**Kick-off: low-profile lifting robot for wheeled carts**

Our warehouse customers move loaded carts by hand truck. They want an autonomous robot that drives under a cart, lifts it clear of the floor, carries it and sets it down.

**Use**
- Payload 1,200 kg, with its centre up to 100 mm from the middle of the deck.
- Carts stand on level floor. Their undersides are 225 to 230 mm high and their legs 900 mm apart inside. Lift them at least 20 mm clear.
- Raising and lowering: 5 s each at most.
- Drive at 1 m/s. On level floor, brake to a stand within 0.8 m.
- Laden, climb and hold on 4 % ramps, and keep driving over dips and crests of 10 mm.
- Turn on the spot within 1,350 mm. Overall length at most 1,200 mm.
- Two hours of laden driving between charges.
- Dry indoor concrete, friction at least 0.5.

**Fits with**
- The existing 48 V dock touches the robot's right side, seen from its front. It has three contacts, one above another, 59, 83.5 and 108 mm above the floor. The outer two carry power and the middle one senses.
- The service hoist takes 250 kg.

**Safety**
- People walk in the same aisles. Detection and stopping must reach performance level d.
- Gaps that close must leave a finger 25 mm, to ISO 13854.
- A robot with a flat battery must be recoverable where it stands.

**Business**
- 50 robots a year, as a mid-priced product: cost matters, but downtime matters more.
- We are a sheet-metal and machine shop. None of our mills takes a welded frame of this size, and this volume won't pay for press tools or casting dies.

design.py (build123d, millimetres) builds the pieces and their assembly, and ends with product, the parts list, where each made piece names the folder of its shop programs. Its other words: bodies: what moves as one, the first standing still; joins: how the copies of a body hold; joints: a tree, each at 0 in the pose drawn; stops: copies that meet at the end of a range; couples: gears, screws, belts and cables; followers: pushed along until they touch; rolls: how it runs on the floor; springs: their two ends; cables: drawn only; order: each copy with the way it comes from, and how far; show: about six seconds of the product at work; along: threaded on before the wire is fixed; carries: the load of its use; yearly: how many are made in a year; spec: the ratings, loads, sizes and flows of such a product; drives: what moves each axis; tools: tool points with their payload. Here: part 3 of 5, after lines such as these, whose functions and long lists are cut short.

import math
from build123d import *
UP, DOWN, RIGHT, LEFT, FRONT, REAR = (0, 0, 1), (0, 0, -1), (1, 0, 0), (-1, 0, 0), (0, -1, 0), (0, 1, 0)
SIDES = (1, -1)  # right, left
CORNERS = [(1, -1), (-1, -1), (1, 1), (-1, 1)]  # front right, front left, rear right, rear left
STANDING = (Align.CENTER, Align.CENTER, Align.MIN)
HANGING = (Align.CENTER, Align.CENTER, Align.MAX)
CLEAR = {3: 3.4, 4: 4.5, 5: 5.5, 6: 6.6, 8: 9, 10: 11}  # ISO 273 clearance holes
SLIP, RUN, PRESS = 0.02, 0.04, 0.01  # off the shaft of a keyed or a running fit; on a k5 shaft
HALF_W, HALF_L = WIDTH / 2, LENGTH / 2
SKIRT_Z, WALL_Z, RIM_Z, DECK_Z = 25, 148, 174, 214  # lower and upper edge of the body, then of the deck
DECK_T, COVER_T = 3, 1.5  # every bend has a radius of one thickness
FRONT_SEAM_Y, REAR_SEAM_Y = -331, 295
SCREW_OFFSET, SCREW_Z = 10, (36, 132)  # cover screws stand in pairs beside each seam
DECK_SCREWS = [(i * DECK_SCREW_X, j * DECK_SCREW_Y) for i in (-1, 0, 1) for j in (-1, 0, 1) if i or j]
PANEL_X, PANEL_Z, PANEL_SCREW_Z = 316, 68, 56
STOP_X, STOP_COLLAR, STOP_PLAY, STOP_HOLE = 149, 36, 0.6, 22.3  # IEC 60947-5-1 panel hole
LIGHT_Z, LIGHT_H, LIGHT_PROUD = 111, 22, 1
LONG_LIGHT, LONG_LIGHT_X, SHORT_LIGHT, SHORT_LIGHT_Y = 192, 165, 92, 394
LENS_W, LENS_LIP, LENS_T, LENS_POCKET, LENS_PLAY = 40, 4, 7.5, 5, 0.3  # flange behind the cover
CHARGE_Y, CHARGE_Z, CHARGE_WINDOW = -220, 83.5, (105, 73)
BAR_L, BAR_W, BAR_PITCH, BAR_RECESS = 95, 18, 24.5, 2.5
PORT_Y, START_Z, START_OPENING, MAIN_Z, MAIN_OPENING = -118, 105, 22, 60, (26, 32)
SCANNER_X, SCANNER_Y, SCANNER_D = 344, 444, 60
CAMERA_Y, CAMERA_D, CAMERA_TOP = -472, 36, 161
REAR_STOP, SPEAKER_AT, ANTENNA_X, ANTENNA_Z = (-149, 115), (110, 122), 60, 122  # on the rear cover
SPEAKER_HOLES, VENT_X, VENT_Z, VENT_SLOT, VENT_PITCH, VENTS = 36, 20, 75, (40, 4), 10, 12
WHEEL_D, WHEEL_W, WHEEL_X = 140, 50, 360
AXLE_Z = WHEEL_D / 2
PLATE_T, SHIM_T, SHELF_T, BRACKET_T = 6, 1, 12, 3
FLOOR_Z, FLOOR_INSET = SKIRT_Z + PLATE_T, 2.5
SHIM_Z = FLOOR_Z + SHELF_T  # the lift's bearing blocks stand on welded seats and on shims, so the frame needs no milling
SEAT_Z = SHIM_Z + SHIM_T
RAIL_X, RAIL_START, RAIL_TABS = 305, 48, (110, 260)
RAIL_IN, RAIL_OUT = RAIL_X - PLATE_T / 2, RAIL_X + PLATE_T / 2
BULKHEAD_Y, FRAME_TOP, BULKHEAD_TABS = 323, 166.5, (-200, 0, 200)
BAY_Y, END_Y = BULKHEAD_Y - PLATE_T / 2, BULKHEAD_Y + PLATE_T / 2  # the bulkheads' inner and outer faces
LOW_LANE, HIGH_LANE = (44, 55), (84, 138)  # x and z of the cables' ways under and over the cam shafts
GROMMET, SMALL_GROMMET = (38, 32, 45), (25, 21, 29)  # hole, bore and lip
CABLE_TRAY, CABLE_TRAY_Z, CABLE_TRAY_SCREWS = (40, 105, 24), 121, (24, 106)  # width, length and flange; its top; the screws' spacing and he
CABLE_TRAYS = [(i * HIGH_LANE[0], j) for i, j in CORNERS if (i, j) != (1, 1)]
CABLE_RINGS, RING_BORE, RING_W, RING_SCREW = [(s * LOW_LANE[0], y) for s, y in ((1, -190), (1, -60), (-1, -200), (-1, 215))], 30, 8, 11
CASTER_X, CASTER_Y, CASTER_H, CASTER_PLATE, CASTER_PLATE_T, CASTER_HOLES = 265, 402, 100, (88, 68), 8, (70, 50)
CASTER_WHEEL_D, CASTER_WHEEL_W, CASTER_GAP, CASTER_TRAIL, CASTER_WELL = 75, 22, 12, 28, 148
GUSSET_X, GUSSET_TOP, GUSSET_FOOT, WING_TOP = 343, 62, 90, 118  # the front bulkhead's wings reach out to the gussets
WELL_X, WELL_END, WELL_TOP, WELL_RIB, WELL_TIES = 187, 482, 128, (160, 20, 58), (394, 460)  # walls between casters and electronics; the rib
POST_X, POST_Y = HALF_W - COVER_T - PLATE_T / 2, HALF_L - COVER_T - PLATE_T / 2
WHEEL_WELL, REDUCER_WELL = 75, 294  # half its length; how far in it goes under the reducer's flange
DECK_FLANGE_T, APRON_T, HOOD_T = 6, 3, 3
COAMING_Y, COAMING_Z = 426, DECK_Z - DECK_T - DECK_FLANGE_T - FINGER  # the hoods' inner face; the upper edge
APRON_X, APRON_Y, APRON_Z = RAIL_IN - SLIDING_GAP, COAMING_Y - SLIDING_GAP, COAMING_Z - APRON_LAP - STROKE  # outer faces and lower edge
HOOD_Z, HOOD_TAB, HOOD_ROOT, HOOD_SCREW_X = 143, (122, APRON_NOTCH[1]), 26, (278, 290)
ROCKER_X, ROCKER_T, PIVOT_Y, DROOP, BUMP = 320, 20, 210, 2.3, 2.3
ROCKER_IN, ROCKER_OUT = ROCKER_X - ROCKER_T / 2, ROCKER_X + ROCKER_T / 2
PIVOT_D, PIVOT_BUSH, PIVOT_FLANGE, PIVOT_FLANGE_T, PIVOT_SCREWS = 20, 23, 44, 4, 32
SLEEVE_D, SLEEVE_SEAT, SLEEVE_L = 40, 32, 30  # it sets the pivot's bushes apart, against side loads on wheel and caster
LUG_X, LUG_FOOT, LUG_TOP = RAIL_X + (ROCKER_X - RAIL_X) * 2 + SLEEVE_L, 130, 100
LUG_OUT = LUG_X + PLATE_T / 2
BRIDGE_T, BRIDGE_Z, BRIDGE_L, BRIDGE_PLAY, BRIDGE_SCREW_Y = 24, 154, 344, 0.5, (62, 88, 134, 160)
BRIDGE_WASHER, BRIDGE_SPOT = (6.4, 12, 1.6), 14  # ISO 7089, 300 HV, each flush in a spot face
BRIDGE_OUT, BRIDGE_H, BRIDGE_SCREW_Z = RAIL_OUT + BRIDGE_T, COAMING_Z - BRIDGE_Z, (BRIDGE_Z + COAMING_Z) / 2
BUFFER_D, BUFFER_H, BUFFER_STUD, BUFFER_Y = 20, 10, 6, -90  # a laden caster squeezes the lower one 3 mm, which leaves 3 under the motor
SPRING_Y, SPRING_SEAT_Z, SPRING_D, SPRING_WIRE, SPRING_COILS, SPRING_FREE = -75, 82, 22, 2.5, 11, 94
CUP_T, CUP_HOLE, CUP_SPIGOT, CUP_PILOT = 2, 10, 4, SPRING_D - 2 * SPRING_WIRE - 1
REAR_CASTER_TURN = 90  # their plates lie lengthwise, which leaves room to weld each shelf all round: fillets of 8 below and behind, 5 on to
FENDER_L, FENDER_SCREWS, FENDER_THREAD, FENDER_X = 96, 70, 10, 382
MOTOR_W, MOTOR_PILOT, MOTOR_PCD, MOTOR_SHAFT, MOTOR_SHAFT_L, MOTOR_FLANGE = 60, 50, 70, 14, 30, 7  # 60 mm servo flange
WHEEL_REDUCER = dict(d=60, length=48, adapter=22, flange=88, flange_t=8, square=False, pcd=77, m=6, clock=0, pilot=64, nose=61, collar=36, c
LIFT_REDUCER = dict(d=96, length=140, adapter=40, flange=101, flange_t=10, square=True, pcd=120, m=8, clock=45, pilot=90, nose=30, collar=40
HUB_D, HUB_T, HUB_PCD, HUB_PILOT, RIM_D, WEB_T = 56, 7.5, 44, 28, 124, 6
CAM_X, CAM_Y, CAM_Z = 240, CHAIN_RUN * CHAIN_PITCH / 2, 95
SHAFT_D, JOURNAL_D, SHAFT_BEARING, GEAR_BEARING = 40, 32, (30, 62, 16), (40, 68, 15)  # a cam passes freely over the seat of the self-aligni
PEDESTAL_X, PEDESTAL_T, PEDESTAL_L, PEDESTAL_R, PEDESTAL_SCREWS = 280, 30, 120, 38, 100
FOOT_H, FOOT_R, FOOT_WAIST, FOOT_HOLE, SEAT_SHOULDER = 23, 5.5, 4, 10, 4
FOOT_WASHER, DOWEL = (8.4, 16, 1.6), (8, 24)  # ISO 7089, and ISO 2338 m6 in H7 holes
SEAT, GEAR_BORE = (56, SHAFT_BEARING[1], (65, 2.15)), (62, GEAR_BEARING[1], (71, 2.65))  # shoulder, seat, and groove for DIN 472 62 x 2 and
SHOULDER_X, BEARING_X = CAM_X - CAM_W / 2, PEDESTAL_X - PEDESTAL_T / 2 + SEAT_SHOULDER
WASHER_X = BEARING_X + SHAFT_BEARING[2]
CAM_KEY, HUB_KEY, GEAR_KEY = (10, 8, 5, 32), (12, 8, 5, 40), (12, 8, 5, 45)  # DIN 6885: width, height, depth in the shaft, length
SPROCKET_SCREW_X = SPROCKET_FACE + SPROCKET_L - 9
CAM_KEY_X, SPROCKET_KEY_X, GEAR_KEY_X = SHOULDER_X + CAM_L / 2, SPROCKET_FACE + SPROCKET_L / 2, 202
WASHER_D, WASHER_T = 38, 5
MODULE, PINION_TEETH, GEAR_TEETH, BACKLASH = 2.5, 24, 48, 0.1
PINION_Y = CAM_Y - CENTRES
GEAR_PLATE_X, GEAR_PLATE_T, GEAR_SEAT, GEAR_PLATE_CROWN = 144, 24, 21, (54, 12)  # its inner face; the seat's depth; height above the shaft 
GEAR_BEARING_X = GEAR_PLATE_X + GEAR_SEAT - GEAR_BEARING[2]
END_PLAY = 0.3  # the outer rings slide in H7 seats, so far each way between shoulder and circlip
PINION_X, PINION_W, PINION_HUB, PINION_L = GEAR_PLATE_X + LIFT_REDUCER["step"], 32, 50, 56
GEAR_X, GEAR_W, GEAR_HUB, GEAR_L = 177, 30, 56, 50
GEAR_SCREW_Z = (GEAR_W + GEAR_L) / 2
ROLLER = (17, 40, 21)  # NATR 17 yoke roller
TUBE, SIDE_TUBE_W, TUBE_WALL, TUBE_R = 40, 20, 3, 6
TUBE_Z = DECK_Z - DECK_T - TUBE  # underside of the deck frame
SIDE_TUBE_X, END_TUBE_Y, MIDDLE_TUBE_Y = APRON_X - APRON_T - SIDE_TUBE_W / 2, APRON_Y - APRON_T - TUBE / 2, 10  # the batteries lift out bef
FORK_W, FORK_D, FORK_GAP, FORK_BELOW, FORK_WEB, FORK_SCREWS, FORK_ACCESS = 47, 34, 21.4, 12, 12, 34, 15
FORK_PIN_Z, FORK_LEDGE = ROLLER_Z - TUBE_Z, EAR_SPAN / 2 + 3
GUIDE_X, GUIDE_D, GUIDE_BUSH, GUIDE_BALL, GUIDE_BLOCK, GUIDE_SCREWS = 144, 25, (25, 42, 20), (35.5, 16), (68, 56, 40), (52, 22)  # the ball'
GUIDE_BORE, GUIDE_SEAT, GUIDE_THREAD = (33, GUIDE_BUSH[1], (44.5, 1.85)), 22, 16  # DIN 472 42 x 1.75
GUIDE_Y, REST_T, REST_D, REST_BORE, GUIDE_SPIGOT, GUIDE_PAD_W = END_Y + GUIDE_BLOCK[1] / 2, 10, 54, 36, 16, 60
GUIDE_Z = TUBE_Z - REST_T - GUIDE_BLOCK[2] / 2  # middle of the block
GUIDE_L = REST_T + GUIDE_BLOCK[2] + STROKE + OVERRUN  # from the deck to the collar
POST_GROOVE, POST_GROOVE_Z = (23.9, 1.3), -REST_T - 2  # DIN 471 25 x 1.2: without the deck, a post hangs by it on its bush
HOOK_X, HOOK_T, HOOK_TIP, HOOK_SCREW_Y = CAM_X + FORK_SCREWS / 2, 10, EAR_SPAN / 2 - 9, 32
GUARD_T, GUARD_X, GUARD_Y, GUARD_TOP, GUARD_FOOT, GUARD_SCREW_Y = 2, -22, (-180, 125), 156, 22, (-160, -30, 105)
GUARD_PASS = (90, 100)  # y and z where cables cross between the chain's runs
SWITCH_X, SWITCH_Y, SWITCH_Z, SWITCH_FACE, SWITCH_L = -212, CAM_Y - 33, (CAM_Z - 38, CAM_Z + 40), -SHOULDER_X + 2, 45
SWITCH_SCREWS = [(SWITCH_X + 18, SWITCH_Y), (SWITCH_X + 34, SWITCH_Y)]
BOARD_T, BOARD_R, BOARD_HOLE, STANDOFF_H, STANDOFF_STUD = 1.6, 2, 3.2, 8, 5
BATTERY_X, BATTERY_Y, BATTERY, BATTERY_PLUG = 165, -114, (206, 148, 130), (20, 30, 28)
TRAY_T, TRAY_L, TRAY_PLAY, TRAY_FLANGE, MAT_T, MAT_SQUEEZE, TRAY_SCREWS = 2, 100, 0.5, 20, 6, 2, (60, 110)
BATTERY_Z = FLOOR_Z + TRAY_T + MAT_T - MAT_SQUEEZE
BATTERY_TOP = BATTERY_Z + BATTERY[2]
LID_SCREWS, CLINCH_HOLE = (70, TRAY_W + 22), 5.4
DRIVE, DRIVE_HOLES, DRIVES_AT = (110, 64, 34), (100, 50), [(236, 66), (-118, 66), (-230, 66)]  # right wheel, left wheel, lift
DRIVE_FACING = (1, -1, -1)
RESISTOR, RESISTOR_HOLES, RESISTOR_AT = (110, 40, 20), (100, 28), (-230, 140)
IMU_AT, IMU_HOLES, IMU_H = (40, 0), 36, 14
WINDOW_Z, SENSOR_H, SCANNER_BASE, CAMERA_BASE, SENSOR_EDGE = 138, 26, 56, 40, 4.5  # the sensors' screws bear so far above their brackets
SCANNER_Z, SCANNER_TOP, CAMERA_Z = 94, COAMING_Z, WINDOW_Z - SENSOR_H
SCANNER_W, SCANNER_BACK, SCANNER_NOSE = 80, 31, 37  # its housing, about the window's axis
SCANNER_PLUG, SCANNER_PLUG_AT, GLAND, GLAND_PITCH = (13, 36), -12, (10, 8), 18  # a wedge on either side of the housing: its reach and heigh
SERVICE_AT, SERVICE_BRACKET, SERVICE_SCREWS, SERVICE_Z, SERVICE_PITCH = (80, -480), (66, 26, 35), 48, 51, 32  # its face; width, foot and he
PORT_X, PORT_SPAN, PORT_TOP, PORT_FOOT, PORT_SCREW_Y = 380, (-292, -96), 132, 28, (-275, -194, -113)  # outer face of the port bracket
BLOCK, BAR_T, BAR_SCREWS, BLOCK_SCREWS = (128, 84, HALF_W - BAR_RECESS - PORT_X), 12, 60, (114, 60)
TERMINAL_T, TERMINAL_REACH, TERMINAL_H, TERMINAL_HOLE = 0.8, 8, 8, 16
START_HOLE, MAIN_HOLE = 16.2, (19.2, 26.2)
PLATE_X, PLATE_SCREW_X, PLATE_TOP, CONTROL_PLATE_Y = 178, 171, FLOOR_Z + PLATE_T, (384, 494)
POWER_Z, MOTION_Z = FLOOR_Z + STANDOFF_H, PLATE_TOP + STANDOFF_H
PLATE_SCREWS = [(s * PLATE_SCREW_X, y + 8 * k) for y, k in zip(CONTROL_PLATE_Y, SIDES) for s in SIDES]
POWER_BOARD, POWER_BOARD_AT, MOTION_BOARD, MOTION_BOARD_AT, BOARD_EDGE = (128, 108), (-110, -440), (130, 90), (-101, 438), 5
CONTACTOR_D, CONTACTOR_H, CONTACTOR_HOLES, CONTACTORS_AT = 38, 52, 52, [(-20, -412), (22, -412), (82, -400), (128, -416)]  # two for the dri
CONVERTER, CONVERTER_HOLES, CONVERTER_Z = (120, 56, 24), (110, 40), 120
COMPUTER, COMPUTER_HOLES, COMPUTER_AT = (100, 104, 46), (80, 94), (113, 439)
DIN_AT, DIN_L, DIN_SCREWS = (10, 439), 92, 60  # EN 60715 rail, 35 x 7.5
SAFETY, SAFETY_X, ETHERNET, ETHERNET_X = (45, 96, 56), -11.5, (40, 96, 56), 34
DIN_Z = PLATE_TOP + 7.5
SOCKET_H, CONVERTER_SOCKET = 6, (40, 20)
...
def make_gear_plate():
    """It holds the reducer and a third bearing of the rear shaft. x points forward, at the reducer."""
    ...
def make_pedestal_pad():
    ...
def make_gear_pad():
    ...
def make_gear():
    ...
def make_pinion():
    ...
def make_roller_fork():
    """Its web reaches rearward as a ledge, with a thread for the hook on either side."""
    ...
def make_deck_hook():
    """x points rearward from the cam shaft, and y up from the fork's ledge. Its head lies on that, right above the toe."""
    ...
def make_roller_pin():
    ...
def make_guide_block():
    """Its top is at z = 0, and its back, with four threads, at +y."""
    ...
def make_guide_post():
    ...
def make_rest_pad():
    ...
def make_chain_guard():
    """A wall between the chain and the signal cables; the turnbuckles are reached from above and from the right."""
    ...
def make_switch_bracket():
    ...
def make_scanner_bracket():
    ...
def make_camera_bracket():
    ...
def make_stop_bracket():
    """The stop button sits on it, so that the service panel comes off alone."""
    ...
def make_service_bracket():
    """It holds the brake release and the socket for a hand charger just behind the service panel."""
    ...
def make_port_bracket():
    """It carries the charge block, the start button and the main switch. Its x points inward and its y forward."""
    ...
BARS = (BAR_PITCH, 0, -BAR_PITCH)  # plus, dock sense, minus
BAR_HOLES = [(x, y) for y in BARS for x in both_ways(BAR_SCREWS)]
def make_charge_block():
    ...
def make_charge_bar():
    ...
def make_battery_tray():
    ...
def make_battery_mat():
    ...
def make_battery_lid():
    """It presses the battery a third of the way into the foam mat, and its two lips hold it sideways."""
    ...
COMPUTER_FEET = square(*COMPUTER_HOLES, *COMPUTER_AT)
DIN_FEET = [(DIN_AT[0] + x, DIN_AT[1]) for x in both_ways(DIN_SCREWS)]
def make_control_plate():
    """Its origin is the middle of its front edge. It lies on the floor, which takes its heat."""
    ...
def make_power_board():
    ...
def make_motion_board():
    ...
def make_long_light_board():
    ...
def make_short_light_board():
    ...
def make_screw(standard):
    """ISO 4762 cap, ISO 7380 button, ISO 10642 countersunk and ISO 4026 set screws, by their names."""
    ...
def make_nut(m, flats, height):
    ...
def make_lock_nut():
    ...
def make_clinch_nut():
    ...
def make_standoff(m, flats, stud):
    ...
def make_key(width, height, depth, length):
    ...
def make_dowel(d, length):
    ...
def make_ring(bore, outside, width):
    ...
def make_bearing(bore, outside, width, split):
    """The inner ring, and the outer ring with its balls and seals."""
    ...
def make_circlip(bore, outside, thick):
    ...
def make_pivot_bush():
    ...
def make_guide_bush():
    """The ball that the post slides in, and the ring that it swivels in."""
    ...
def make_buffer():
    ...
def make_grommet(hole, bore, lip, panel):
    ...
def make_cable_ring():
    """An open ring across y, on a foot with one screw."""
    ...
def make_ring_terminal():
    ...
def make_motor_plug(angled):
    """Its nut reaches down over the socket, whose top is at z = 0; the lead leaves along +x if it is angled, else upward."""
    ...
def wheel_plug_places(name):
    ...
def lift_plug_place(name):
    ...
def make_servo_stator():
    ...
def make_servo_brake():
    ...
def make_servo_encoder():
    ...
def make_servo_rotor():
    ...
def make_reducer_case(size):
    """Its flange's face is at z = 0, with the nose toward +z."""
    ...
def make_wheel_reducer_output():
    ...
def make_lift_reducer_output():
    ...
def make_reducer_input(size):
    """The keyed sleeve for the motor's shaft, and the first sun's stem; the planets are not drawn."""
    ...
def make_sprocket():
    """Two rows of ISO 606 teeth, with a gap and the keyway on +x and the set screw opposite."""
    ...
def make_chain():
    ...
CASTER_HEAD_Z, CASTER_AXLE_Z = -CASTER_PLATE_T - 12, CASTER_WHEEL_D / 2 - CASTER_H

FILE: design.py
def make_caster_plate():
    with BuildPart() as plate:
        with BuildSketch():
            RectangleRounded(*CASTER_PLATE, 10)
        extrude(amount=-CASTER_PLATE_T)
        revolve(turned([(0, -CASTER_PLATE_T), (30, -CASTER_PLATE_T), (30, -13), (48, -13), (48, -17), (0, -17)]), Axis.Z)  # king pin and inner race
        drill(level(square(*CASTER_HOLES)), DOWN, CLEAR[8], CASTER_PLATE_T)
    return plate.part


def make_caster_fork():
    blade = rounded([(-26, CASTER_HEAD_Z), (CASTER_TRAIL - 14, CASTER_AXLE_Z - 14, 10), (CASTER_TRAIL + 14, CASTER_AXLE_Z - 14, 10), (30, CASTER_HEAD_Z)])
    with BuildPart() as fork:
        top = -CASTER_PLATE_T - 0.1
        revolve(turned([(0, CASTER_HEAD_Z), (66, CASTER_HEAD_Z, 2), (66, top), (30.1, top), (30.1, -12.9), (48.1, -12.9), (48.1, -17.1), (0, -17.1)]), Axis.Z)
        extrude(Plane.YZ * blade, amount=CASTER_GAP / 2 - 0.1, both=True)
        with Locations(at(0, CASTER_TRAIL, CASTER_AXLE_Z, RIGHT)):
            Cylinder(7.5, CASTER_GAP + 2 * CASTER_WHEEL_W - 1)
            with Locations([(0, 0, s * (CASTER_GAP / 2 + CASTER_WHEEL_W - 2)) for s in SIDES]):
                Cylinder(11, 3)
    return fork.part


def make_caster_wheel():
    w = CASTER_WHEEL_W
    return revolved([(15.1, 0), (CASTER_WHEEL_D, 0, 2), (CASTER_WHEEL_D, w, 2), (30, w), (30, w - 3.6), (15.1, w - 3.6)])


# ---------------------------------------------------------------- bought: sensors, switches and electronics
def sockets(points, z, size=(12, 12)):
    """Keyed sockets on a face that looks up."""
    with Locations(level(points, z)):
        Box(*size, SOCKET_H, align=STANDING)


def make_scanner_base():
    """Its round nose points into the robot's corner, at +x."""
    screws, half = square(SCANNER_BASE - 2 * SENSOR_EDGE), SCANNER_W / 2
    with BuildPart() as base:
        extrude(rounded([(-SCANNER_BACK, -half, 6), (SCANNER_NOSE, -half, 35), (SCANNER_NOSE, half, 35), (-SCANNER_BACK, half, 6)]), amount=WINDOW_Z - SCANNER_Z, dir=UP)
        drill(level(screws), UP, CLEAR[3], SENSOR_H)
        drill(level(screws, SENSOR_H), UP, 6, WINDOW_Z - SCANNER_Z - SENSOR_H)
    return base.part


def make_scanner_window():
    high, r = SCANNER_TOP - WINDOW_Z, SCANNER_D / 2
    with BuildPart() as window:
        revolve(Plane.XZ * rounded([(0, 0), (r, 0), (r - 1.5, 20, 3.5), (r - 6, 20), (r - 8, high, 3), (0, high)]), Axis.Z)
    return window.part


def scanner_gland(z):
    return at(-SCANNER_PLUG[0] / 2, SCANNER_PLUG[0] / 2, z, (-1, 1, 0))


def make_scanner_plug():
    """It lies on the housing at y = 0, and turns both leads along the robot's end wall."""
    reach, height = SCANNER_PLUG
    with BuildPart() as plug:
        extrude(rounded([(-reach, 0), (reach, 0), (0, reach, 2)]), amount=height / 2, both=True)
        with Locations([scanner_gland(z) for z in both_ways(GLAND_PITCH)]):
            Cylinder(GLAND[0] / 2, GLAND[1], align=STANDING)
    return plug.part


def scanner_plug_places():
    return [place * at(SCANNER_PLUG_AT, i * j * SCANNER_W / 2, (SCANNER_Z + WINDOW_Z) / 2, (0, 0, i * j)) for place, (i, j) in zip(sensor_places(), CORNERS)]


def make_camera_base():
    with BuildPart() as base:
        with BuildSketch():
            RectangleRounded(CAMERA_BASE, CAMERA_BASE, 4)
            with Locations(square(CAMERA_BASE - 2 * SENSOR_EDGE)):
                Circle(CLEAR[3] / 2, mode=Mode.SUBTRACT)
        extrude(amount=SENSOR_H)
        with Locations(Plane((0, CAMERA_BASE / 2, SENSOR_H / 2), z_dir=REAR)):
            Cylinder(5, 3, align=STANDING)
    return base.part


def make_camera_dome():
    with BuildPart() as dome:
        Cylinder(CAMERA_D / 2, CAMERA_TOP - WINDOW_Z, align=STANDING)
        fillet(dome.edges().group_by(Axis.Z)[-1], CAMERA_D / 2 - 1)
    return dome.part


STOP_COLLAR_H, STOP_RISE, STOP_BARREL, STOP_DEEP = 7, 24, 13, 45


def make_stop_body():
    return revolved([(0, -STOP_BARREL), (22, -STOP_BARREL), (22, 0), (STOP_COLLAR, 0), (STOP_COLLAR, STOP_COLLAR_H, 1), (18.2, STOP_COLLAR_H), (18.2, -3), (0, -3)])


def make_stop_head():
    with BuildPart() as head:
        revolve(Plane.XZ * rounded([(0, 2), (9.05, 2), (9.05, STOP_RISE - 12), (15, STOP_RISE - 12, 1), (15, STOP_RISE, 3), (10, STOP_RISE), (9, STOP_RISE - 0.8), (0, STOP_RISE - 0.8)]), Axis.Z)
    return head.part


def make_stop_contacts():
    with BuildPart() as contacts:
        with Locations((0, 0, -STOP_BARREL)):
            Box(29, 29, 6, align=HANGING)
            with GridLocations(10, 0, 2, 1):
                Box(9.7, 36, STOP_DEEP - STOP_BARREL, align=HANGING)
    return contacts.part


def make_start_button():
    return revolved([(0, -30), (13, -30), (13, -16), (16, -16), (16, 0), (18, 0), (18, 2, 1), (12, 2), (12, 3.5, 0.5), (0, 3.5)])


def make_release_switch():
    return revolved([(0, -26), (14, -26), (14, -14), (16, -14), (16, 0), (19, 0), (19, 5, 1), (11, 5), (11, 6), (0, 6)])


def make_charge_socket():
    return revolved([(0, -18), (13, -18), (13, -12), (16, -12), (16, 0), (20, 0), (20, 2), (16, 2), (16, 9, 0.5), (13, 9), (13, 1), (0, 1)])


def make_main_switch():
    with BuildPart() as switch:
        Box(MAIN_HOLE[0] - 0.2, MAIN_HOLE[1] - 0.2, 22, align=HANGING)
        Box(MAIN_HOLE[0] + 3, MAIN_HOLE[1] + 4, 2, align=STANDING)
        extrude(Plane.YZ * rounded([(-11, 2), (11, 2), (11, 7), (0, 4), (-11, 3)]), amount=7.5, both=True)
        for s in SIDES:  # barbs behind the panel
            extrude(Plane.YZ * rounded([(s * 13, -BRACKET_T), (s * 13.6, -BRACKET_T), (s * 13, -12)]), amount=4, both=True)
    return switch.part


def make_proximity_switch():
    return revolved([(0, 0), (12, 0, 0.5), (12, -SWITCH_L + 8), (9, -SWITCH_L + 8), (9, -SWITCH_L), (0, -SWITCH_L)])


def make_antenna():
    """A low plastic dome outside the cover, which is its ground plane."""
    return revolved([(0, -10), (6, -10), (6, 0), (36, 0), (33, 12, 3), (0, 12)])


def make_speaker():
    with BuildPart() as speaker:
        with BuildSketch():
            RectangleRounded(SPEAKER_HOLES + 9, SPEAKER_HOLES + 9, 4)
        extrude(amount=16)
        drill([(0, 0, 0)], UP, 32, 2)
        drill(level(square(SPEAKER_HOLES)), UP, 3, 8)
    return speaker.part

def make_battery():
    """Its angled plug, for power and signals, is on the end at -x."""
    with BuildPart() as battery:
        Box(*BATTERY, align=STANDING)
        fillet(battery.edges().filter_by(Axis.X), 4)
        with Locations((-(BATTERY[0] + BATTERY_PLUG[0]) / 2, 0, HIGH_LANE[1] - BATTERY_Z - 4)):
            Box(*BATTERY_PLUG)
    return battery.part


def cased(size, holes, ears):
    """A case on a base plate whose ears, that much longer along x and y, take four M4 screws."""
    Box(*size[:2], BRACKET_T, align=STANDING)
    Box(size[0] - ears[0], size[1] - ears[1], size[2], align=STANDING)
    drill(level(square(*holes)), UP, CLEAR[4], BRACKET_T)


def make_servo_drive():
    with BuildPart() as drive:
        cased(DRIVE, DRIVE_HOLES, (20, 0))
        sockets(DRIVE_SOCKETS.values(), DRIVE[2])
    return drive.part


def make_brake_resistor():
    with BuildPart() as resistor:
        cased(RESISTOR, RESISTOR_HOLES, (20, 0))
        sockets([(0, 0)], RESISTOR[2])
    return resistor.part


def make_converter():
    with BuildPart() as converter:
        cased(CONVERTER, CONVERTER_HOLES, (20, 0))
        with Locations((0, 0, CONVERTER[2])):
            with GridLocations(8, 0, 7, 1):
                Box(4, CONVERTER[1], 6, align=HANGING, mode=Mode.SUBTRACT)
        sockets([CONVERTER_SOCKET], CONVERTER[2])
    return converter.part


def make_computer():
    with BuildPart() as computer:
        cased(COMPUTER, COMPUTER_HOLES, (0, 20))
        with Locations((26, 0, COMPUTER[2])):
            with GridLocations(8, 0, 5, 1):
                Box(4, COMPUTER[1], 8, align=HANGING, mode=Mode.SUBTRACT)
        sockets(COMPUTER_SOCKETS.values(), COMPUTER[2], (10, 10))
    return computer.part


def make_din_rail():
    half = [(12.5, 1), (12.5, 7.5), (17.5, 7.5), (17.5, 6.5), (13.5, 6.5), (13.5, 0)]
    with BuildPart() as rail_piece:
        extrude(Plane.YZ * rounded(half + [(-y, z) for y, z in half[::-1]]), amount=DIN_L / 2, both=True)
        drill([(x, 0, 0) for x in both_ways(DIN_SCREWS)], UP, CLEAR[4], 1)
    return rail_piece.part


def make_rail_unit(size, ports):
    with BuildPart() as unit:
        Box(*size, align=STANDING)
        for s in SIDES:  # the clip round the rail's lips
            extrude(Plane.YZ * rounded([(s * y, z) for y, z in ((17.5, 0), (22, 0), (22, -3), (16.5, -3), (16.5, -1), (17.5, -1))]), amount=size[0] / 2, both=True)
        sockets(ports.values(), size[2], (12, 10))
    return unit.part


def make_contactor():
    with BuildPart() as contactor:
        with BuildSketch():
            SlotCenterToCenter(CONTACTOR_HOLES, 12, rotation=90)
        extrude(amount=BRACKET_T)
        Cylinder(CONTACTOR_D / 2, CONTACTOR_H, align=STANDING)
        sockets(CONTACTOR_SOCKETS.values(), CONTACTOR_H, (9, 9))
        drill([(0, y, 0) for y in both_ways(CONTACTOR_HOLES)], UP, CLEAR[4], BRACKET_T)
    return contactor.part


def make_imu():
    with BuildPart() as imu:
        Box(24, IMU_HOLES + 10, BRACKET_T, align=STANDING)
        Box(24, IMU_HOLES - 10, IMU_H, align=STANDING)
        drill([(0, y, 0) for y in both_ways(IMU_HOLES)], UP, CLEAR[4], BRACKET_T)
    return imu.part


# ---------------------------------------------------------------- assembly
SCREWS = {  # cap screws are of class 12.9 and the others 10.9; all that go into metal get a medium thread locker
    "Deck screw": "ISO10642 M5x8", "Cover screw": "ISO7380 M4x8", "Panel screw": "ISO7380 M3x8", "Light screw": "ISO7380 M3x16", "Speaker screw": "ISO7380 M3x8",
    "Caster screw": "ISO4762 M8x20", "Reducer screw": "ISO4762 M6x20", "Motor screw": "ISO4762 M5x16", "Wheel screw": "ISO4762 M6x12",
    "Pivot screw": "ISO4762 M5x10", "Bridge screw": "ISO4762 M6x30", "Hood screw": "ISO7380 M4x8", "Guard screw": "ISO7380 M4x8", "Cable tray screw": "ISO7380 M4x10",
    "Foot screw": "ISO4762 M8x40", "Hook screw": "ISO4762 M5x20", "End screw": "ISO4762 M8x20", "Guide screw": "ISO7380 M8x20", "Fork screw": "ISO4762 M8x16", "Lift reducer screw": "ISO4762 M8x25",
    "Hub set screw": "ISO4026 M8x8", "Pin set screw": "ISO4026 M5x8", "Bracket screw": "ISO7380 M4x8", "Sensor screw": "ISO4762 M3x30", "Block screw": "ISO7380 M4x16",
    "Bar screw": "ISO7380 M4x10", "Tray screw": "ISO7380 M4x8", "Lid screw": "ISO7380 M4x6", "Unit screw": "ISO7380 M4x8", "Plate screw": "ISO7380 M4x12", "Board screw": "ISO7380 M3x6",
    "Rail screw": "ISO7380 M4x6", "Terminal screw": "ISO7380 M4x6", "Ring screw": "ISO7380 M4x8",
}

if __name__ == "__main__":
    screw = {name: make_screw(standard) for name, standard in SCREWS.items()}
    front_rail, rear_rail, lug, gusset, caster_shelf, rocker_shelf = make_front_rail(), make_rear_rail(), make_pivot_lug(), make_gusset(), make_caster_shelf(), make_rocker_shelf()
    side_post, end_post, well_wall, hood, cable_tray = make_side_post(), make_end_post(), make_well_wall(), make_hood(), make_cable_tray()
    grommet, small_grommet = make_grommet(*GROMMET, PLATE_T), make_grommet(*SMALL_GROMMET, PLATE_T)
    caster_plate, caster_fork, caster_wheel = make_caster_plate(), make_caster_fork(), make_caster_wheel()
    stator, brake, encoder, rotor = make_servo_stator(), make_servo_brake(), make_servo_encoder(), make_servo_rotor()
    reducer_case, reducer_input, reducer_output = make_reducer_case(WHEEL_REDUCER), make_reducer_input(WHEEL_REDUCER), make_wheel_reducer_output()
    wheel_centre, tyre, angled_plug, straight_plug, motor_pan = make_wheel_centre(), make_tyre(), make_motor_plug(True), make_motor_plug(False), make_motor_pan()
    seat_clip, guide_clip, post_clip = make_circlip(54, SEAT[2][0], 2), make_circlip(37, GUIDE_BORE[2][0], 1.75), make_circlip(POST_GROOVE[0], 30, 1.2)
    pivot_pin, pivot_bush, bridge, wheel_guard, spring, cup, buffer = make_pivot_pin(), make_pivot_bush(), make_bridge(), make_wheel_guard(), make_rocker_spring(), make_spring_cup(), make_buffer()
    bridge_washer = make_ring(*BRIDGE_WASHER)
    shaft, cam, sprocket, pedestal, washer, pedestal_pad = make_cam_shaft(), make_cam(), make_sprocket(), make_pedestal(), make_end_washer(), make_pedestal_pad()
    cam_key, hub_key, pedestal_seat, dowel, foot_washer, hook = make_key(*CAM_KEY), make_key(*HUB_KEY), make_pedestal_seat(), make_dowel(*DOWEL), make_ring(*FOOT_WASHER), make_deck_hook()
    shaft_inner, shaft_outer = make_bearing(*SHAFT_BEARING, 40.4)
    gear_inner, gear_outer = make_bearing(*GEAR_BEARING, 49.2)
    roller_inner, roller_outer = make_bearing(*ROLLER, 24)
    fork, roller_pin, guide_block, guide_post, (guide_bush, guide_ring), rest_pad = make_roller_fork(), make_roller_pin(), make_guide_block(), make_guide_post(), make_guide_bush(), make_rest_pad()
    side_tube, cross_tube, lift_tube, guide_pad = make_side_tube(), make_cross_tube(), make_lift_tube(), make_guide_pad()
    side_apron, end_apron, side_flange, end_flange = make_side_apron(), make_end_apron(), make_side_flange(), make_end_flange()
    long_lens, short_lens, long_board, short_board, light_nut = make_long_lens(), make_short_lens(), make_long_light_board(), make_short_light_board(), make_lock_nut()
    scanner_bracket, scanner_base, scanner_window, scanner_plug = make_scanner_bracket(), make_scanner_base(), make_scanner_window(), make_scanner_plug()
    stop_body, stop_head, stop_nut, stop_contacts = make_stop_body(), make_stop_head(), make_ring(22, 29, 6), make_stop_contacts()
    tray, mat, battery, lid, bar = make_battery_tray(), make_battery_mat(), make_battery(), make_battery_lid(), make_charge_bar()
    servo_drive, contactor, proximity, proximity_nut = make_servo_drive(), make_contactor(), make_proximity_switch(), make_nut(12, 17, 4)
    board_standoff, antenna, antenna_nut = make_standoff(3, 5.5, STANDOFF_STUD), make_antenna(), make_nut(6, 8, 2)
    sleeve, panel_nut, clinch_nut, cable_ring, terminal = make_pivot_sleeve(), make_nut(16, 19, 3), make_clinch_nut(), make_cable_ring(), make_ring_terminal()

    on_axle = lambda s, x: at(s * x, 0, AXLE_Z, (s, 0, 0))
    on_shaft = lambda i, j, x: at(i * x, j * CAM_Y, CAM_Z, (i, 0, 0), DOWN)
    on_pinion = lambda x: at(x, PINION_Y, CAM_Z, RIGHT, DOWN) * Rot(0, 0, 180 / PINION_TEETH)  # a gap faces the gear's tooth
    lift_reducer = at(GEAR_PLATE_X, PINION_Y, CAM_Z, RIGHT)
    motors = [on_axle(s, ROCKER_IN - WHEEL_REDUCER["length"]) for s in SIDES] + [lift_reducer * Pos(0, 0, -LIFT_REDUCER["length"])]
    casters = [Pos(i * CASTER_X, j * CASTER_Y, CASTER_H) for i, j in CORNERS]
    caster_plates = casters[:2] + [place * Rot(0, 0, REAR_CASTER_TURN) for place in casters[2:]]
    shelves = [at(i * CASTER_X, j * CASTER_Y, CASTER_H + SHELF_T / 2, (0, 0, i * j), (i, 0, 0)) for i, j in CORNERS]
    forks = [Pos(i * CAM_X, j * CAM_Y, TUBE_Z) for i, j in CORNERS]
    guides = [Pos(i * GUIDE_X, j * GUIDE_Y, 0) for i, j in CORNERS]
    guide_seat = TUBE_Z - REST_T - GUIDE_SEAT
    washers = [on_shaft(i, j, WASHER_X) for i, j in CORNERS] + [g * at(0, 0, TUBE_Z - GUIDE_L, DOWN) for g in guides] + [g * Pos(0, 0, TUBE_Z + SHELF_T) for g in guides] + [on_pinion(PINION_X + PINION_L)]
    lights = [at(s * LONG_LIGHT_X, COVER_T - HALF_L, LIGHT_Z, FRONT, RIGHT) for s in SIDES] + [at(s * (HALF_W - COVER_T), SHORT_LIGHT_Y, LIGHT_Z, (s, 0, 0), FRONT) for s in SIDES]
    light_holes = [place * Pos(*p) for place, length in zip(lights, [LONG_LIGHT] * 2 + [SHORT_LIGHT] * 2) for p in light_screws(length)]
    sensors = sensor_places()
    stops = [(at(STOP_X, COVER_T - HALF_L, PANEL_Z, FRONT, RIGHT), BRACKET_T), (at(REAR_STOP[0], HALF_L, REAR_STOP[1], REAR, RIGHT), COVER_T)]
    charge = at(HALF_W - BAR_RECESS, CHARGE_Y, CHARGE_Z, RIGHT, REAR)
    converter = at(0, -END_Y, CONVERTER_Z, FRONT, RIGHT)
    speaker = at(SPEAKER_AT[0], HALF_L - COVER_T, SPEAKER_AT[1], FRONT, RIGHT)
    side_screws = [at(s * HALF_W, y, z, (s, 0, 0)) for s in SIDES for y in (FRONT_SEAM_Y + SCREW_OFFSET, REAR_SEAM_Y - SCREW_OFFSET, FRONT_SEAM_Y - SCREW_OFFSET, REAR_SEAM_Y + SCREW_OFFSET) for z in SCREW_Z]
    end_screws = [at(s * (PANEL_X + k * SCREW_OFFSET), j * HALF_L, SCREW_Z[0], (0, j, 0)) for j, k in ((1, 1), (-1, 1), (-1, -1)) for s in SIDES]
    service = [at(SERVICE_AT[0] + x, SERVICE_AT[1], SERVICE_Z, FRONT) for x in both_ways(SERVICE_PITCH)]
    antennas = [at(s * ANTENNA_X, HALF_L, ANTENNA_Z, REAR) for s in SIDES]
    unit_screws = [Pos(*p, FLOOR_Z + BRACKET_T) for p in DRIVE_FEET + IMU_FEET + RESISTOR_FEET + CONTACTOR_FEET] + [Pos(*p, PLATE_TOP + BRACKET_T) for p in COMPUTER_FEET]
    unit_screws += [converter * Pos(*p, BRACKET_T) for p in square(*CONVERTER_HOLES)]
    standoffs = [Pos(*p, FLOOR_Z) for p in POWER_FEET] + [Pos(*p, PLATE_TOP) for p in MOTION_FEET]

    assembly = Compound(children=[
        Pos(0, 0, FLOOR_Z) * make_floor(),  # Floor-1
        at(0, -BULKHEAD_Y, FLOOR_Z, FRONT, RIGHT) * make_front_bulkhead(),  # Front bulkhead-1
        at(0, BULKHEAD_Y, FLOOR_Z, FRONT, RIGHT) * make_rear_bulkhead(),  # Rear bulkhead-1
        *[at(s * RAIL_X, 0, FLOOR_Z, LEFT, FRONT) * front_rail for s in SIDES],  # Front rail
        *[at(s * RAIL_X, 0, FLOOR_Z, RIGHT, REAR) * rear_rail for s in SIDES],  # Rear rail
        *[at(s * LUG_X, PIVOT_Y, FLOOR_Z, RIGHT, REAR) * lug for s in SIDES],  # Pivot lug
        *[at(s * GUSSET_X, -END_Y, FLOOR_Z, LEFT, FRONT) * gusset for s in SIDES],  # Gusset
        *[at(i * WELL_X, j * END_Y, FLOOR_Z, (j, 0, 0), (0, j, 0)) * well_wall for i, j in CORNERS],  # Well wall
        *[place * caster_shelf for place in shelves[:2]],  # Caster shelf
        *[at(s * POST_X, y, SKIRT_Z, RIGHT, REAR) * side_post for s in SIDES for y in (FRONT_SEAM_Y, REAR_SEAM_Y)],  # Side post
        *[at(i * PANEL_X, j * POST_Y, SKIRT_Z, FRONT, RIGHT) * end_post for i, j in CORNERS],  # End post
        *[at(s * REDUCER_WELL, 0, SKIRT_Z, UP, (s, 0, 0)) * motor_pan for s in SIDES],  # Motor pan
        *[at(i * PEDESTAL_X, j * CAM_Y, FLOOR_Z, UP, (j, 0, 0)) * pedestal_seat for i, j in CORNERS],  # Pedestal seat
        Pos(*GEAR_PLATE_AT, FLOOR_Z) * make_gear_seat(),  # Gear seat-1
        *[Pos(*p, FLOOR_Z) * dowel for p in PEDESTALS_AT],  # Pedestal dowel
        *[Pos(*p, SHIM_Z) * pedestal_pad for p in PEDESTALS_AT],  # Pedestal pad
        Pos(*GEAR_PLATE_AT, SHIM_Z) * make_gear_pad(),  # Gear pad-1
        *[at(i * LOW_LANE[0], j * BULKHEAD_Y, LOW_LANE[1], FRONT) * grommet for i, j in CORNERS],  # Grommet
        *[at(i * HIGH_LANE[0], j * BULKHEAD_Y, HIGH_LANE[1], FRONT) * small_grommet for i, j in CORNERS],  # Small grommet
        *[at(x, j * BAY_Y, CABLE_TRAY_Z, DOWN, (0, -j, 0)) * cable_tray for x, j in CABLE_TRAYS],  # Cable tray
        *[at(x + dx, j * END_Y, CABLE_TRAY_SCREWS[1], (0, j, 0)) * screw["Cable tray screw"] for x, j in CABLE_TRAYS for dx in both_ways(CABLE_TRAY_SCREWS[0])],  # Cable tray screw
        *[Pos(*p, FLOOR_Z) * cable_ring for p in CABLE_RINGS],  # Cable ring
        *[Pos(*p, FLOOR_Z + BRACKET_T) * screw["Ring screw"] for p in RING_FEET],  # Ring screw

        *[place * caster_plate for place in caster_plates],  # Caster plate
        *[place * caster_fork for place in casters],  # Caster fork
        *[place * at(s * CASTER_GAP / 2, CASTER_TRAIL, CASTER_AXLE_Z, (s, 0, 0)) * caster_wheel for place in casters for s in SIDES],  # Caster wheel
        *[place * at(*p, -CASTER_PLATE_T, DOWN) * screw["Caster screw"] for place in caster_plates for p in square(*CASTER_HOLES)],  # Caster screw

        at(ROCKER_X, 0, AXLE_Z, RIGHT, REAR) * make_right_rocker(),  # Right rocker-1
        at(-ROCKER_X, 0, AXLE_Z, RIGHT, REAR) * make_left_rocker(),  # Left rocker-1
        *[place * rocker_shelf for place in shelves[2:]],  # Rocker shelf
        *[at(s * ROCKER_OUT, PIVOT_Y, AXLE_Z, (s, 0, 0)) * sleeve for s in SIDES],  # Pivot sleeve
        *[at(s * x, PIVOT_Y, AXLE_Z, (s * k, 0, 0)) * pivot_bush for s in SIDES for k, x in zip(SIDES, (ROCKER_OUT + SLEEVE_L, ROCKER_IN))],  # Pivot bush
        *[at(s * LUG_OUT, PIVOT_Y, AXLE_Z, (s, 0, 0)) * pivot_pin for s in SIDES],  # Pivot pin
        *[at(s * (LUG_OUT + PIVOT_FLANGE_T), PIVOT_Y + y, AXLE_Z, (s, 0, 0)) * screw["Pivot screw"] for s in SIDES for y in both_ways(PIVOT_SCREWS)],  # Pivot screw
        *[on_axle(s, ROCKER_IN) * reducer_case for s in SIDES],  # Wheel reducer case
        *[on_axle(s, ROCKER_IN) * reducer_input for s in SIDES],  # Wheel reducer input
        *[on_axle(s, ROCKER_IN) * reducer_output for s in SIDES],  # Wheel reducer output
        *[on_axle(s, ROCKER_IN) * at(*p, -WHEEL_REDUCER["flange_t"], DOWN) * screw["Reducer screw"] for s in SIDES for p in circle_of(WHEEL_REDUCER["pcd"], 4, 0)],  # Reducer screw
        *[place * stator for place in motors],  # Servo stator
        *[place * rotor for place in motors],  # Servo rotor
        *[place * brake for place in motors],  # Servo brake
        *[place * encoder for place in motors],  # Servo encoder
        *[place * angled_plug for place in wheel_plug_places("power")],  # Motor plug
        *[place * angled_plug for place in wheel_plug_places("encoder")],  # Encoder plug
        lift_plug_place("power") * straight_plug,  # Lift motor plug-1
        lift_plug_place("encoder") * straight_plug,  # Lift encoder plug-1
        *[place * at(*p, -MOTOR_FLANGE, DOWN) * screw["Motor screw"] for place in motors for p in circle_of(MOTOR_PCD, 4)],  # Motor screw
        *[on_axle(s, WHEEL_X) * wheel_centre for s in SIDES],  # Wheel centre
        *[on_axle(s, WHEEL_X) * tyre for s in SIDES],  # Tyre
        *[on_axle(s, WHEEL_X + WHEEL_W / 2) * Pos(*p) * screw["Wheel screw"] for s in SIDES for p in circle_of(HUB_PCD, 6, 0)],  # Wheel screw
        *[at(s * RAIL_OUT, 0, BRIDGE_Z, (s, 0, 0), (0, s, 0)) * bridge for s in SIDES],  # Bridge
        *[at(s * BRIDGE_OUT, y, BRIDGE_SCREW_Z, (-s, 0, 0)) * bridge_washer for s in SIDES for y in BRIDGE_HOLES],  # Bridge washer
        *[at(s * BRIDGE_OUT, y, BRIDGE_SCREW_Z, (s, 0, 0)) * screw["Bridge screw"] for s in SIDES for y in BRIDGE_HOLES],  # Bridge screw
        *[at(s * ROCKER_X, y, z, way) * buffer for y, z, way in ((BUFFER_Y, FLOOR_Z, UP), (0, BRIDGE_Z, DOWN)) for s in SIDES],  # Buffer
        *[Pos(s * ROCKER_X, SPRING_Y, SPRING_SEAT_Z + CUP_T) * spring for s in SIDES],  # Rocker spring
        *[at(s * ROCKER_X, SPRING_Y, z, way) * cup for z, way in ((SPRING_SEAT_Z, UP), (BRIDGE_Z, DOWN)) for s in SIDES],  # Spring cup
        *[at(s * BRIDGE_OUT, 0, BRIDGE_Z - COVER_T, UP, (s, 0, 0)) * wheel_guard for s in SIDES],  # Wheel guard
        *[at(s * (BRIDGE_OUT + COVER_T), y, BRIDGE_SCREW_Z, (s, 0, 0)) * screw["Guard screw"] for s in SIDES for y in both_ways(FENDER_SCREWS)],  # Guard screw

        *[on_shaft(1, j, 0) * shaft for j in (-1, 1)],  # Cam shaft
        *[on_shaft(i, j, SHOULDER_X) * cam for i, j in CORNERS],  # Cam
        *[at(i * CAM_KEY_X, j * CAM_Y, CAM_Z - JOURNAL_D / 2 + CAM_KEY[2], DOWN) * cam_key for i, j in CORNERS],  # Cam key
        *[at(SPROCKET_KEY_X, j * CAM_Y, CAM_Z - SHAFT_D / 2 + HUB_KEY[2], DOWN) * hub_key for j in (-1, 1)],  # Hub key
        at(GEAR_KEY_X, CAM_Y, CAM_Z - SHAFT_D / 2 + GEAR_KEY[2], DOWN) * make_key(*GEAR_KEY),  # Gear key-1
        *[on_shaft(1, j, 0) * sprocket for j in (-1, 1)],  # Sprocket
        on_shaft(1, 1, GEAR_X) * make_gear(),  # Gear-1
        *[Pos(x, j * CAM_Y, CAM_Z + SHAFT_D / 2 + 8) * screw["Hub set screw"] for x, j in ((SPROCKET_SCREW_X, -1), (SPROCKET_SCREW_X, 1), (GEAR_X + GEAR_SCREW_Z, 1))],  # Hub set screw
        *[at(i * (PEDESTAL_X + PEDESTAL_T / 2), j * CAM_Y, CAM_Z, (i, 0, 0), (0, i, 0)) * pedestal for i, j in CORNERS],  # Pedestal
        *[on_shaft(i, j, BEARING_X) * shaft_inner for i, j in CORNERS],  # Shaft bearing inner
        *[on_shaft(i, j, BEARING_X) * shaft_outer for i, j in CORNERS],  # Shaft bearing outer
        *[on_shaft(i, j, WASHER_X + END_PLAY) * seat_clip for i, j in CORNERS],  # Seat circlip
        at(GEAR_PLATE_X, CAM_Y, CAM_Z, LEFT, FRONT) * make_gear_plate(),  # Gear plate-1
        on_shaft(1, 1, GEAR_BEARING_X) * gear_inner,  # Gear bearing inner-1
        on_shaft(1, 1, GEAR_BEARING_X) * gear_outer,  # Gear bearing outer-1
        on_shaft(1, 1, GEAR_BEARING_X - END_PLAY - 2.5) * make_circlip(60, GEAR_BORE[2][0], 2.5),  # Gear circlip-1
        *[Pos(*p, SEAT_Z + FOOT_H) * foot_washer for p in BLOCK_FEET],  # Foot washer
        *[Pos(*p, SEAT_Z + FOOT_H + FOOT_WASHER[2]) * screw["Foot screw"] for p in BLOCK_FEET],  # Foot screw
        lift_reducer * make_reducer_case(LIFT_REDUCER),  # Lift reducer case-1
        lift_reducer * make_reducer_input(LIFT_REDUCER),  # Lift reducer input-1
        on_pinion(GEAR_PLATE_X) * make_lift_reducer_output(),  # Lift reducer output-1
        *[lift_reducer * at(*p, -LIFT_REDUCER["flange_t"], DOWN) * screw["Lift reducer screw"] for p in circle_of(LIFT_REDUCER["pcd"], 4)],  # Lift reducer screw
        on_pinion(PINION_X) * make_pinion(),  # Pinion-1
        *[place * washer for place in washers],  # End washer
        *[place * Pos(0, 0, WASHER_T) * screw["End screw"] for place in washers],  # End screw
        at(0, 0, CAM_Z, RIGHT, REAR) * make_chain(),  # Chain-1
        Pos(0, 0, FLOOR_Z) * make_chain_guard(),  # Chain guard-1
        at(GUARD_X - GUARD_T / 2, *GUARD_PASS, RIGHT) * make_grommet(*GROMMET, GUARD_T),  # Guard grommet-1
        *[Pos(*p, FLOOR_Z + GUARD_T) * screw["Guard screw"] for p in GUARD_FEET],  # Guard screw
        *[at(i * GUIDE_X, j * GUIDE_Y, TUBE_Z - REST_T, UP, (-j, 0, 0)) * guide_block for i, j in CORNERS],  # Guide block
        *[place * Pos(0, 0, guide_seat + GUIDE_BALL[1] / 2) * guide_bush for place in guides],  # Guide bush
        *[place * Pos(0, 0, guide_seat + GUIDE_BALL[1] / 2) * guide_ring for place in guides],  # Guide bush ring
        *[place * Pos(0, 0, guide_seat + GUIDE_BALL[1]) * guide_clip for place in guides],  # Guide circlip
        *[at(x, j * BAY_Y, z, (0, -j, 0)) * screw["Guide screw"] for i, j in CORNERS for x, z in square(*GUIDE_SCREWS, i * GUIDE_X, GUIDE_Z)],  # Guide screw
        *[place * Pos(0, 0, TUBE_Z) * guide_post for place in guides],  # Guide post
        *[place * Pos(0, 0, TUBE_Z + POST_GROOVE_Z) * post_clip for place in guides],  # Post circlip
        *[place * Pos(0, 0, TUBE_Z - REST_T) * rest_pad for place in guides],  # Rest pad
        Pos(SWITCH_X, SWITCH_Y, FLOOR_Z) * make_switch_bracket(),  # Switch bracket-1
        *[at(SWITCH_FACE, SWITCH_Y, z, LEFT) * proximity for z in SWITCH_Z],  # Proximity switch
        *[at(x, SWITCH_Y, z, way) * proximity_nut for x, way in ((SWITCH_X, LEFT), (SWITCH_X + BRACKET_T, RIGHT)) for z in SWITCH_Z],  # Proximity switch nut

        *[at(s * SIDE_TUBE_X, 0, TUBE_Z, UP, REAR) * side_tube for s in SIDES],  # Side tube
        *[Pos(0, y, TUBE_Z) * cross_tube for y in (-END_TUBE_Y, MIDDLE_TUBE_Y, END_TUBE_Y)],  # Cross tube

        *[Pos(0, j * CAM_Y, TUBE_Z) * lift_tube for j in (-1, 1)],  # Lift tube
        *[at(s * (APRON_X - APRON_T), 0, APRON_Z, (s, 0, 0), (0, s, 0)) * side_apron for s in SIDES],  # Side apron
        *[at(0, j * (APRON_Y - APRON_T), APRON_Z, (0, j, 0), (-j, 0, 0)) * end_apron for j in (-1, 1)],  # End apron
        *[at(s * APRON_X, 0, TUBE_Z + TUBE - DECK_FLANGE_T, UP, (0, -s, 0)) * side_flange for s in SIDES],  # Side flange
        *[at(0, j * APRON_Y, TUBE_Z + TUBE - DECK_FLANGE_T, UP, (j, 0, 0)) * end_flange for j in (-1, 1)],  # End flange
        *[at(i * GUIDE_X, j * GUIDE_Y, TUBE_Z, UP, (j, 0, 0)) * guide_pad for i, j in CORNERS],  # Guide pad
        *[place * fork for place in forks],  # Roller fork
        *[place * Pos(x, 0, TUBE_WALL) * screw["Fork screw"] for place in forks for x in both_ways(FORK_SCREWS)],  # Fork screw
        *[place * at(0, 0, FORK_PIN_Z, RIGHT) * roller_pin for place in forks],  # Roller pin
        *[place * at(FORK_SCREWS / 2, -(ROLLER[0] - SLIP) / 2 - 8, FORK_PIN_Z, FRONT) * screw["Pin set screw"] for place in forks],  # Pin set screw
        *[place * at(-ROLLER[2] / 2, 0, FORK_PIN_Z, RIGHT) * roller_inner for place in forks],  # Roller inner
        *[place * at(-ROLLER[2] / 2, 0, FORK_PIN_Z, RIGHT) * roller_outer for place in forks],  # Roller outer
        *[at(i * HOOK_X, j * CAM_Y, TUBE_Z, RIGHT, REAR) * hook for i, j in CORNERS],  # Deck hook
        *[Pos(i * HOOK_X, j * CAM_Y + HOOK_SCREW_Y, TUBE_Z + HOOK_T) * screw["Hook screw"] for i, j in CORNERS],  # Hook screw
        Pos(0, 0, DECK_Z) * make_deck_skin(),  # Deck skin-1
        *[Pos(*p, DECK_Z) * screw["Deck screw"] for p in DECK_SCREWS],  # Deck screw

        *[at(0, j * (COAMING_Y + HOOD_T), COAMING_Z, (0, -j, 0), (j, 0, 0)) * hood for j in (-1, 1)],  # Hood
        *[at(i * x, j * (END_Y + HOOD_T), sum(HOOD_TAB) / 2, (0, j, 0)) * screw["Hood screw"] for i, j in CORNERS for x in HOOD_SCREW_X],  # Hood screw
        Pos(0, 0, WALL_Z) * make_front_cover(),  # Front cover-1
        at(0, 0, WALL_Z, UP, LEFT) * make_rear_cover(),  # Rear cover-1
        Pos(HALF_W, 0, WALL_Z) * make_right_cover(),  # Right cover-1
        Pos(-HALF_W, 0, WALL_Z) * make_left_cover(),  # Left cover-1
        at(0, COVER_T - HALF_L, SKIRT_Z, FRONT, RIGHT) * make_service_panel(),  # Service panel-1
        *[place * screw["Cover screw"] for place in side_screws + end_screws],  # Cover screw
        *[at(s * (PANEL_X - SCREW_OFFSET), -HALF_L, PANEL_SCREW_Z, FRONT) * screw["Panel screw"] for s in SIDES],  # Panel screw
        *[place * long_lens for place in lights[:2]],  # Long lens
        *[place * short_lens for place in lights[2:]],  # Short lens
        *[place * Pos(0, 0, -LENS_T - BOARD_T) * long_board for place in lights[:2]],  # Long light board
        *[place * Pos(0, 0, -LENS_T - BOARD_T) * short_board for place in lights[2:]],  # Short light board
        *[place * Pos(0, 0, COVER_T) * screw["Light screw"] for place in light_holes],  # Light screw
        *[place * at(0, 0, -LENS_T - BOARD_T, DOWN) * light_nut for place in light_holes],  # Light nut
        speaker * make_speaker(),  # Speaker-1
        *[speaker * at(*p, -COVER_T, DOWN) * screw["Speaker screw"] for p in square(SPEAKER_HOLES)],  # Speaker screw
        *[place * antenna for place in antennas],  # Antenna
        *[place * at(0, 0, -COVER_T, DOWN) * antenna_nut for place in antennas],  # Antenna nut

        *[place * Pos(0, 0, FLOOR_Z) * scanner_bracket for place in sensors[:4]],  # Scanner bracket
        *[place * Pos(0, 0, SCANNER_Z) * scanner_base for place in sensors[:4]],  # Scanner base
        *[place * Pos(0, 0, WINDOW_Z) * scanner_window for place in sensors[:4]],  # Scanner window
        *[place * scanner_plug for place in scanner_plug_places()],  # Scanner plug
        sensors[4] * Pos(0, 0, FLOOR_Z) * make_camera_bracket(),  # Camera bracket-1
        sensors[4] * Pos(0, 0, CAMERA_Z) * make_camera_base(),  # Camera base-1
        sensors[4] * Pos(0, 0, WINDOW_Z) * make_camera_dome(),  # Camera dome-1
        *[place * Pos(*p, z + SENSOR_H) * screw["Sensor screw"] for place, (base, z) in zip(sensors, [(SCANNER_BASE, SCANNER_Z)] * 4 + [(CAMERA_BASE, CAMERA_Z)]) for p in square(base - 2 * SENSOR_EDGE)],  # Sensor screw
        at(STOP_X, COVER_T - HALF_L, FLOOR_Z, UP, REAR) * make_stop_bracket(),  # Stop bracket-1
        *[place * stop_body for place, _ in stops],  # Stop button body
        *[place * stop_head for place, _ in stops],  # Stop button head
        *[place * at(0, 0, -panel, DOWN) * stop_nut for place, panel in stops],  # Stop button nut
        *[place * stop_contacts for place, _ in stops],  # Stop button contacts
        at(PORT_X, 0, FLOOR_Z, UP, LEFT) * make_port_bracket(),  # Port bracket-1
        *[Pos(*p, FLOOR_Z + BRACKET_T) * screw["Bracket screw"] for p in SENSOR_SCREWS + STOP_FEET + PORT_FEET + SWITCH_SCREWS + SERVICE_FEET],  # Bracket screw
        charge * make_charge_block(),  # Charge block-1
        *[charge * Pos(0, y, -BAR_T) * bar for y in BARS],  # Charge bar
        *[charge * at(*p, -BLOCK[2], DOWN) * screw["Bar screw"] for p in BAR_HOLES],  # Bar screw
        *[charge * at(0, y, -BAR_T, DOWN, LEFT) * terminal for y in BARS],  # Ring terminal
        *[charge * at(0, y, -BAR_T - TERMINAL_T, DOWN) * screw["Terminal screw"] for y in BARS],  # Terminal screw
        *[charge * at(*p, -BLOCK[2] - BRACKET_T, DOWN) * screw["Block screw"] for p in square(*BLOCK_SCREWS)],  # Block screw
        at(PORT_X, PORT_Y, START_Z, RIGHT) * make_start_button(),  # Start button-1
        at(PORT_X - BRACKET_T, PORT_Y, START_Z, LEFT) * panel_nut,  # Start button nut-1
        at(PORT_X, PORT_Y, MAIN_Z, RIGHT, REAR) * make_main_switch(),  # Main switch-1
        at(*SERVICE_AT, FLOOR_Z, UP, REAR) * make_service_bracket(),  # Service bracket-1
        service[0] * make_release_switch(),  # Brake release switch-1
        service[1] * make_charge_socket(),  # Charge socket-1
        *[place * at(0, 0, -BRACKET_T, DOWN) * panel_nut for place in service],  # Panel nut

        *[Pos(s * BATTERY_X, BATTERY_Y, FLOOR_Z) * tray for s in SIDES],  # Battery tray
        *[at(*p, BATTERY_TOP - TRAY_T, DOWN) * clinch_nut for s in SIDES for p in square(*LID_SCREWS, s * BATTERY_X, BATTERY_Y)],  # Clinch nut
        *[Pos(*p, FLOOR_Z + TRAY_T) * screw["Tray screw"] for p in TRAY_FEET],  # Tray screw
        *[Pos(s * BATTERY_X, BATTERY_Y, FLOOR_Z + TRAY_T) * mat for s in SIDES],  # Battery mat
        *[at(s * BATTERY_X, BATTERY_Y, BATTERY_Z, UP, (s, 0, 0)) * battery for s in SIDES],  # Battery
        *[Pos(s * BATTERY_X, BATTERY_Y, BATTERY_TOP) * lid for s in SIDES],  # Battery lid
        *[Pos(*p, BATTERY_TOP + TRAY_T) * screw["Lid screw"] for s in SIDES for p in square(*LID_SCREWS, s * BATTERY_X, BATTERY_Y)],  # Lid screw
        *[at(*place, FLOOR_Z, UP, (s, 0, 0)) * servo_drive for place, s in zip(DRIVES_AT, DRIVE_FACING)],  # Servo drive
        Pos(*IMU_AT, FLOOR_Z) * make_imu(),  # Inertial sensor-1
        Pos(*RESISTOR_AT, FLOOR_Z) * make_brake_resistor(),  # Brake resistor-1
        converter * make_converter(),  # Converter-1
        Pos(0, CONTROL_PLATE_Y[0], FLOOR_Z) * make_control_plate(),  # Control plate-1
        *[Pos(*p, PLATE_TOP) * screw["Plate screw"] for p in PLATE_SCREWS],  # Plate screw
        *[Pos(*place, FLOOR_Z) * contactor for place in CONTACTORS_AT],  # Contactor
        Pos(*COMPUTER_AT, PLATE_TOP) * make_computer(),  # Computer-1
        Pos(*DIN_AT, PLATE_TOP) * make_din_rail(),  # DIN rail-1
        *[Pos(*p, PLATE_TOP + 1) * screw["Rail screw"] for p in DIN_FEET],  # Rail screw
        Pos(SAFETY_X, DIN_AT[1], DIN_Z) * make_rail_unit(SAFETY, SAFETY_SOCKETS),  # Safety controller-1
        Pos(ETHERNET_X, DIN_AT[1], DIN_Z) * make_rail_unit(ETHERNET, ETHERNET_SOCKETS),  # Ethernet switch-1
        *[place * screw["Unit screw"] for place in unit_screws],  # Unit screw
        *[place * board_standoff for place in standoffs],  # Board standoff
        Pos(*POWER_BOARD_AT, POWER_Z) * make_power_board(),  # Power board-1
        Pos(*MOTION_BOARD_AT, MOTION_Z) * make_motion_board(),  # Motion board-1
        *[place * Pos(0, 0, STANDOFF_H + BOARD_T) * screw["Board screw"] for place in standoffs],  # Board screw
    ])
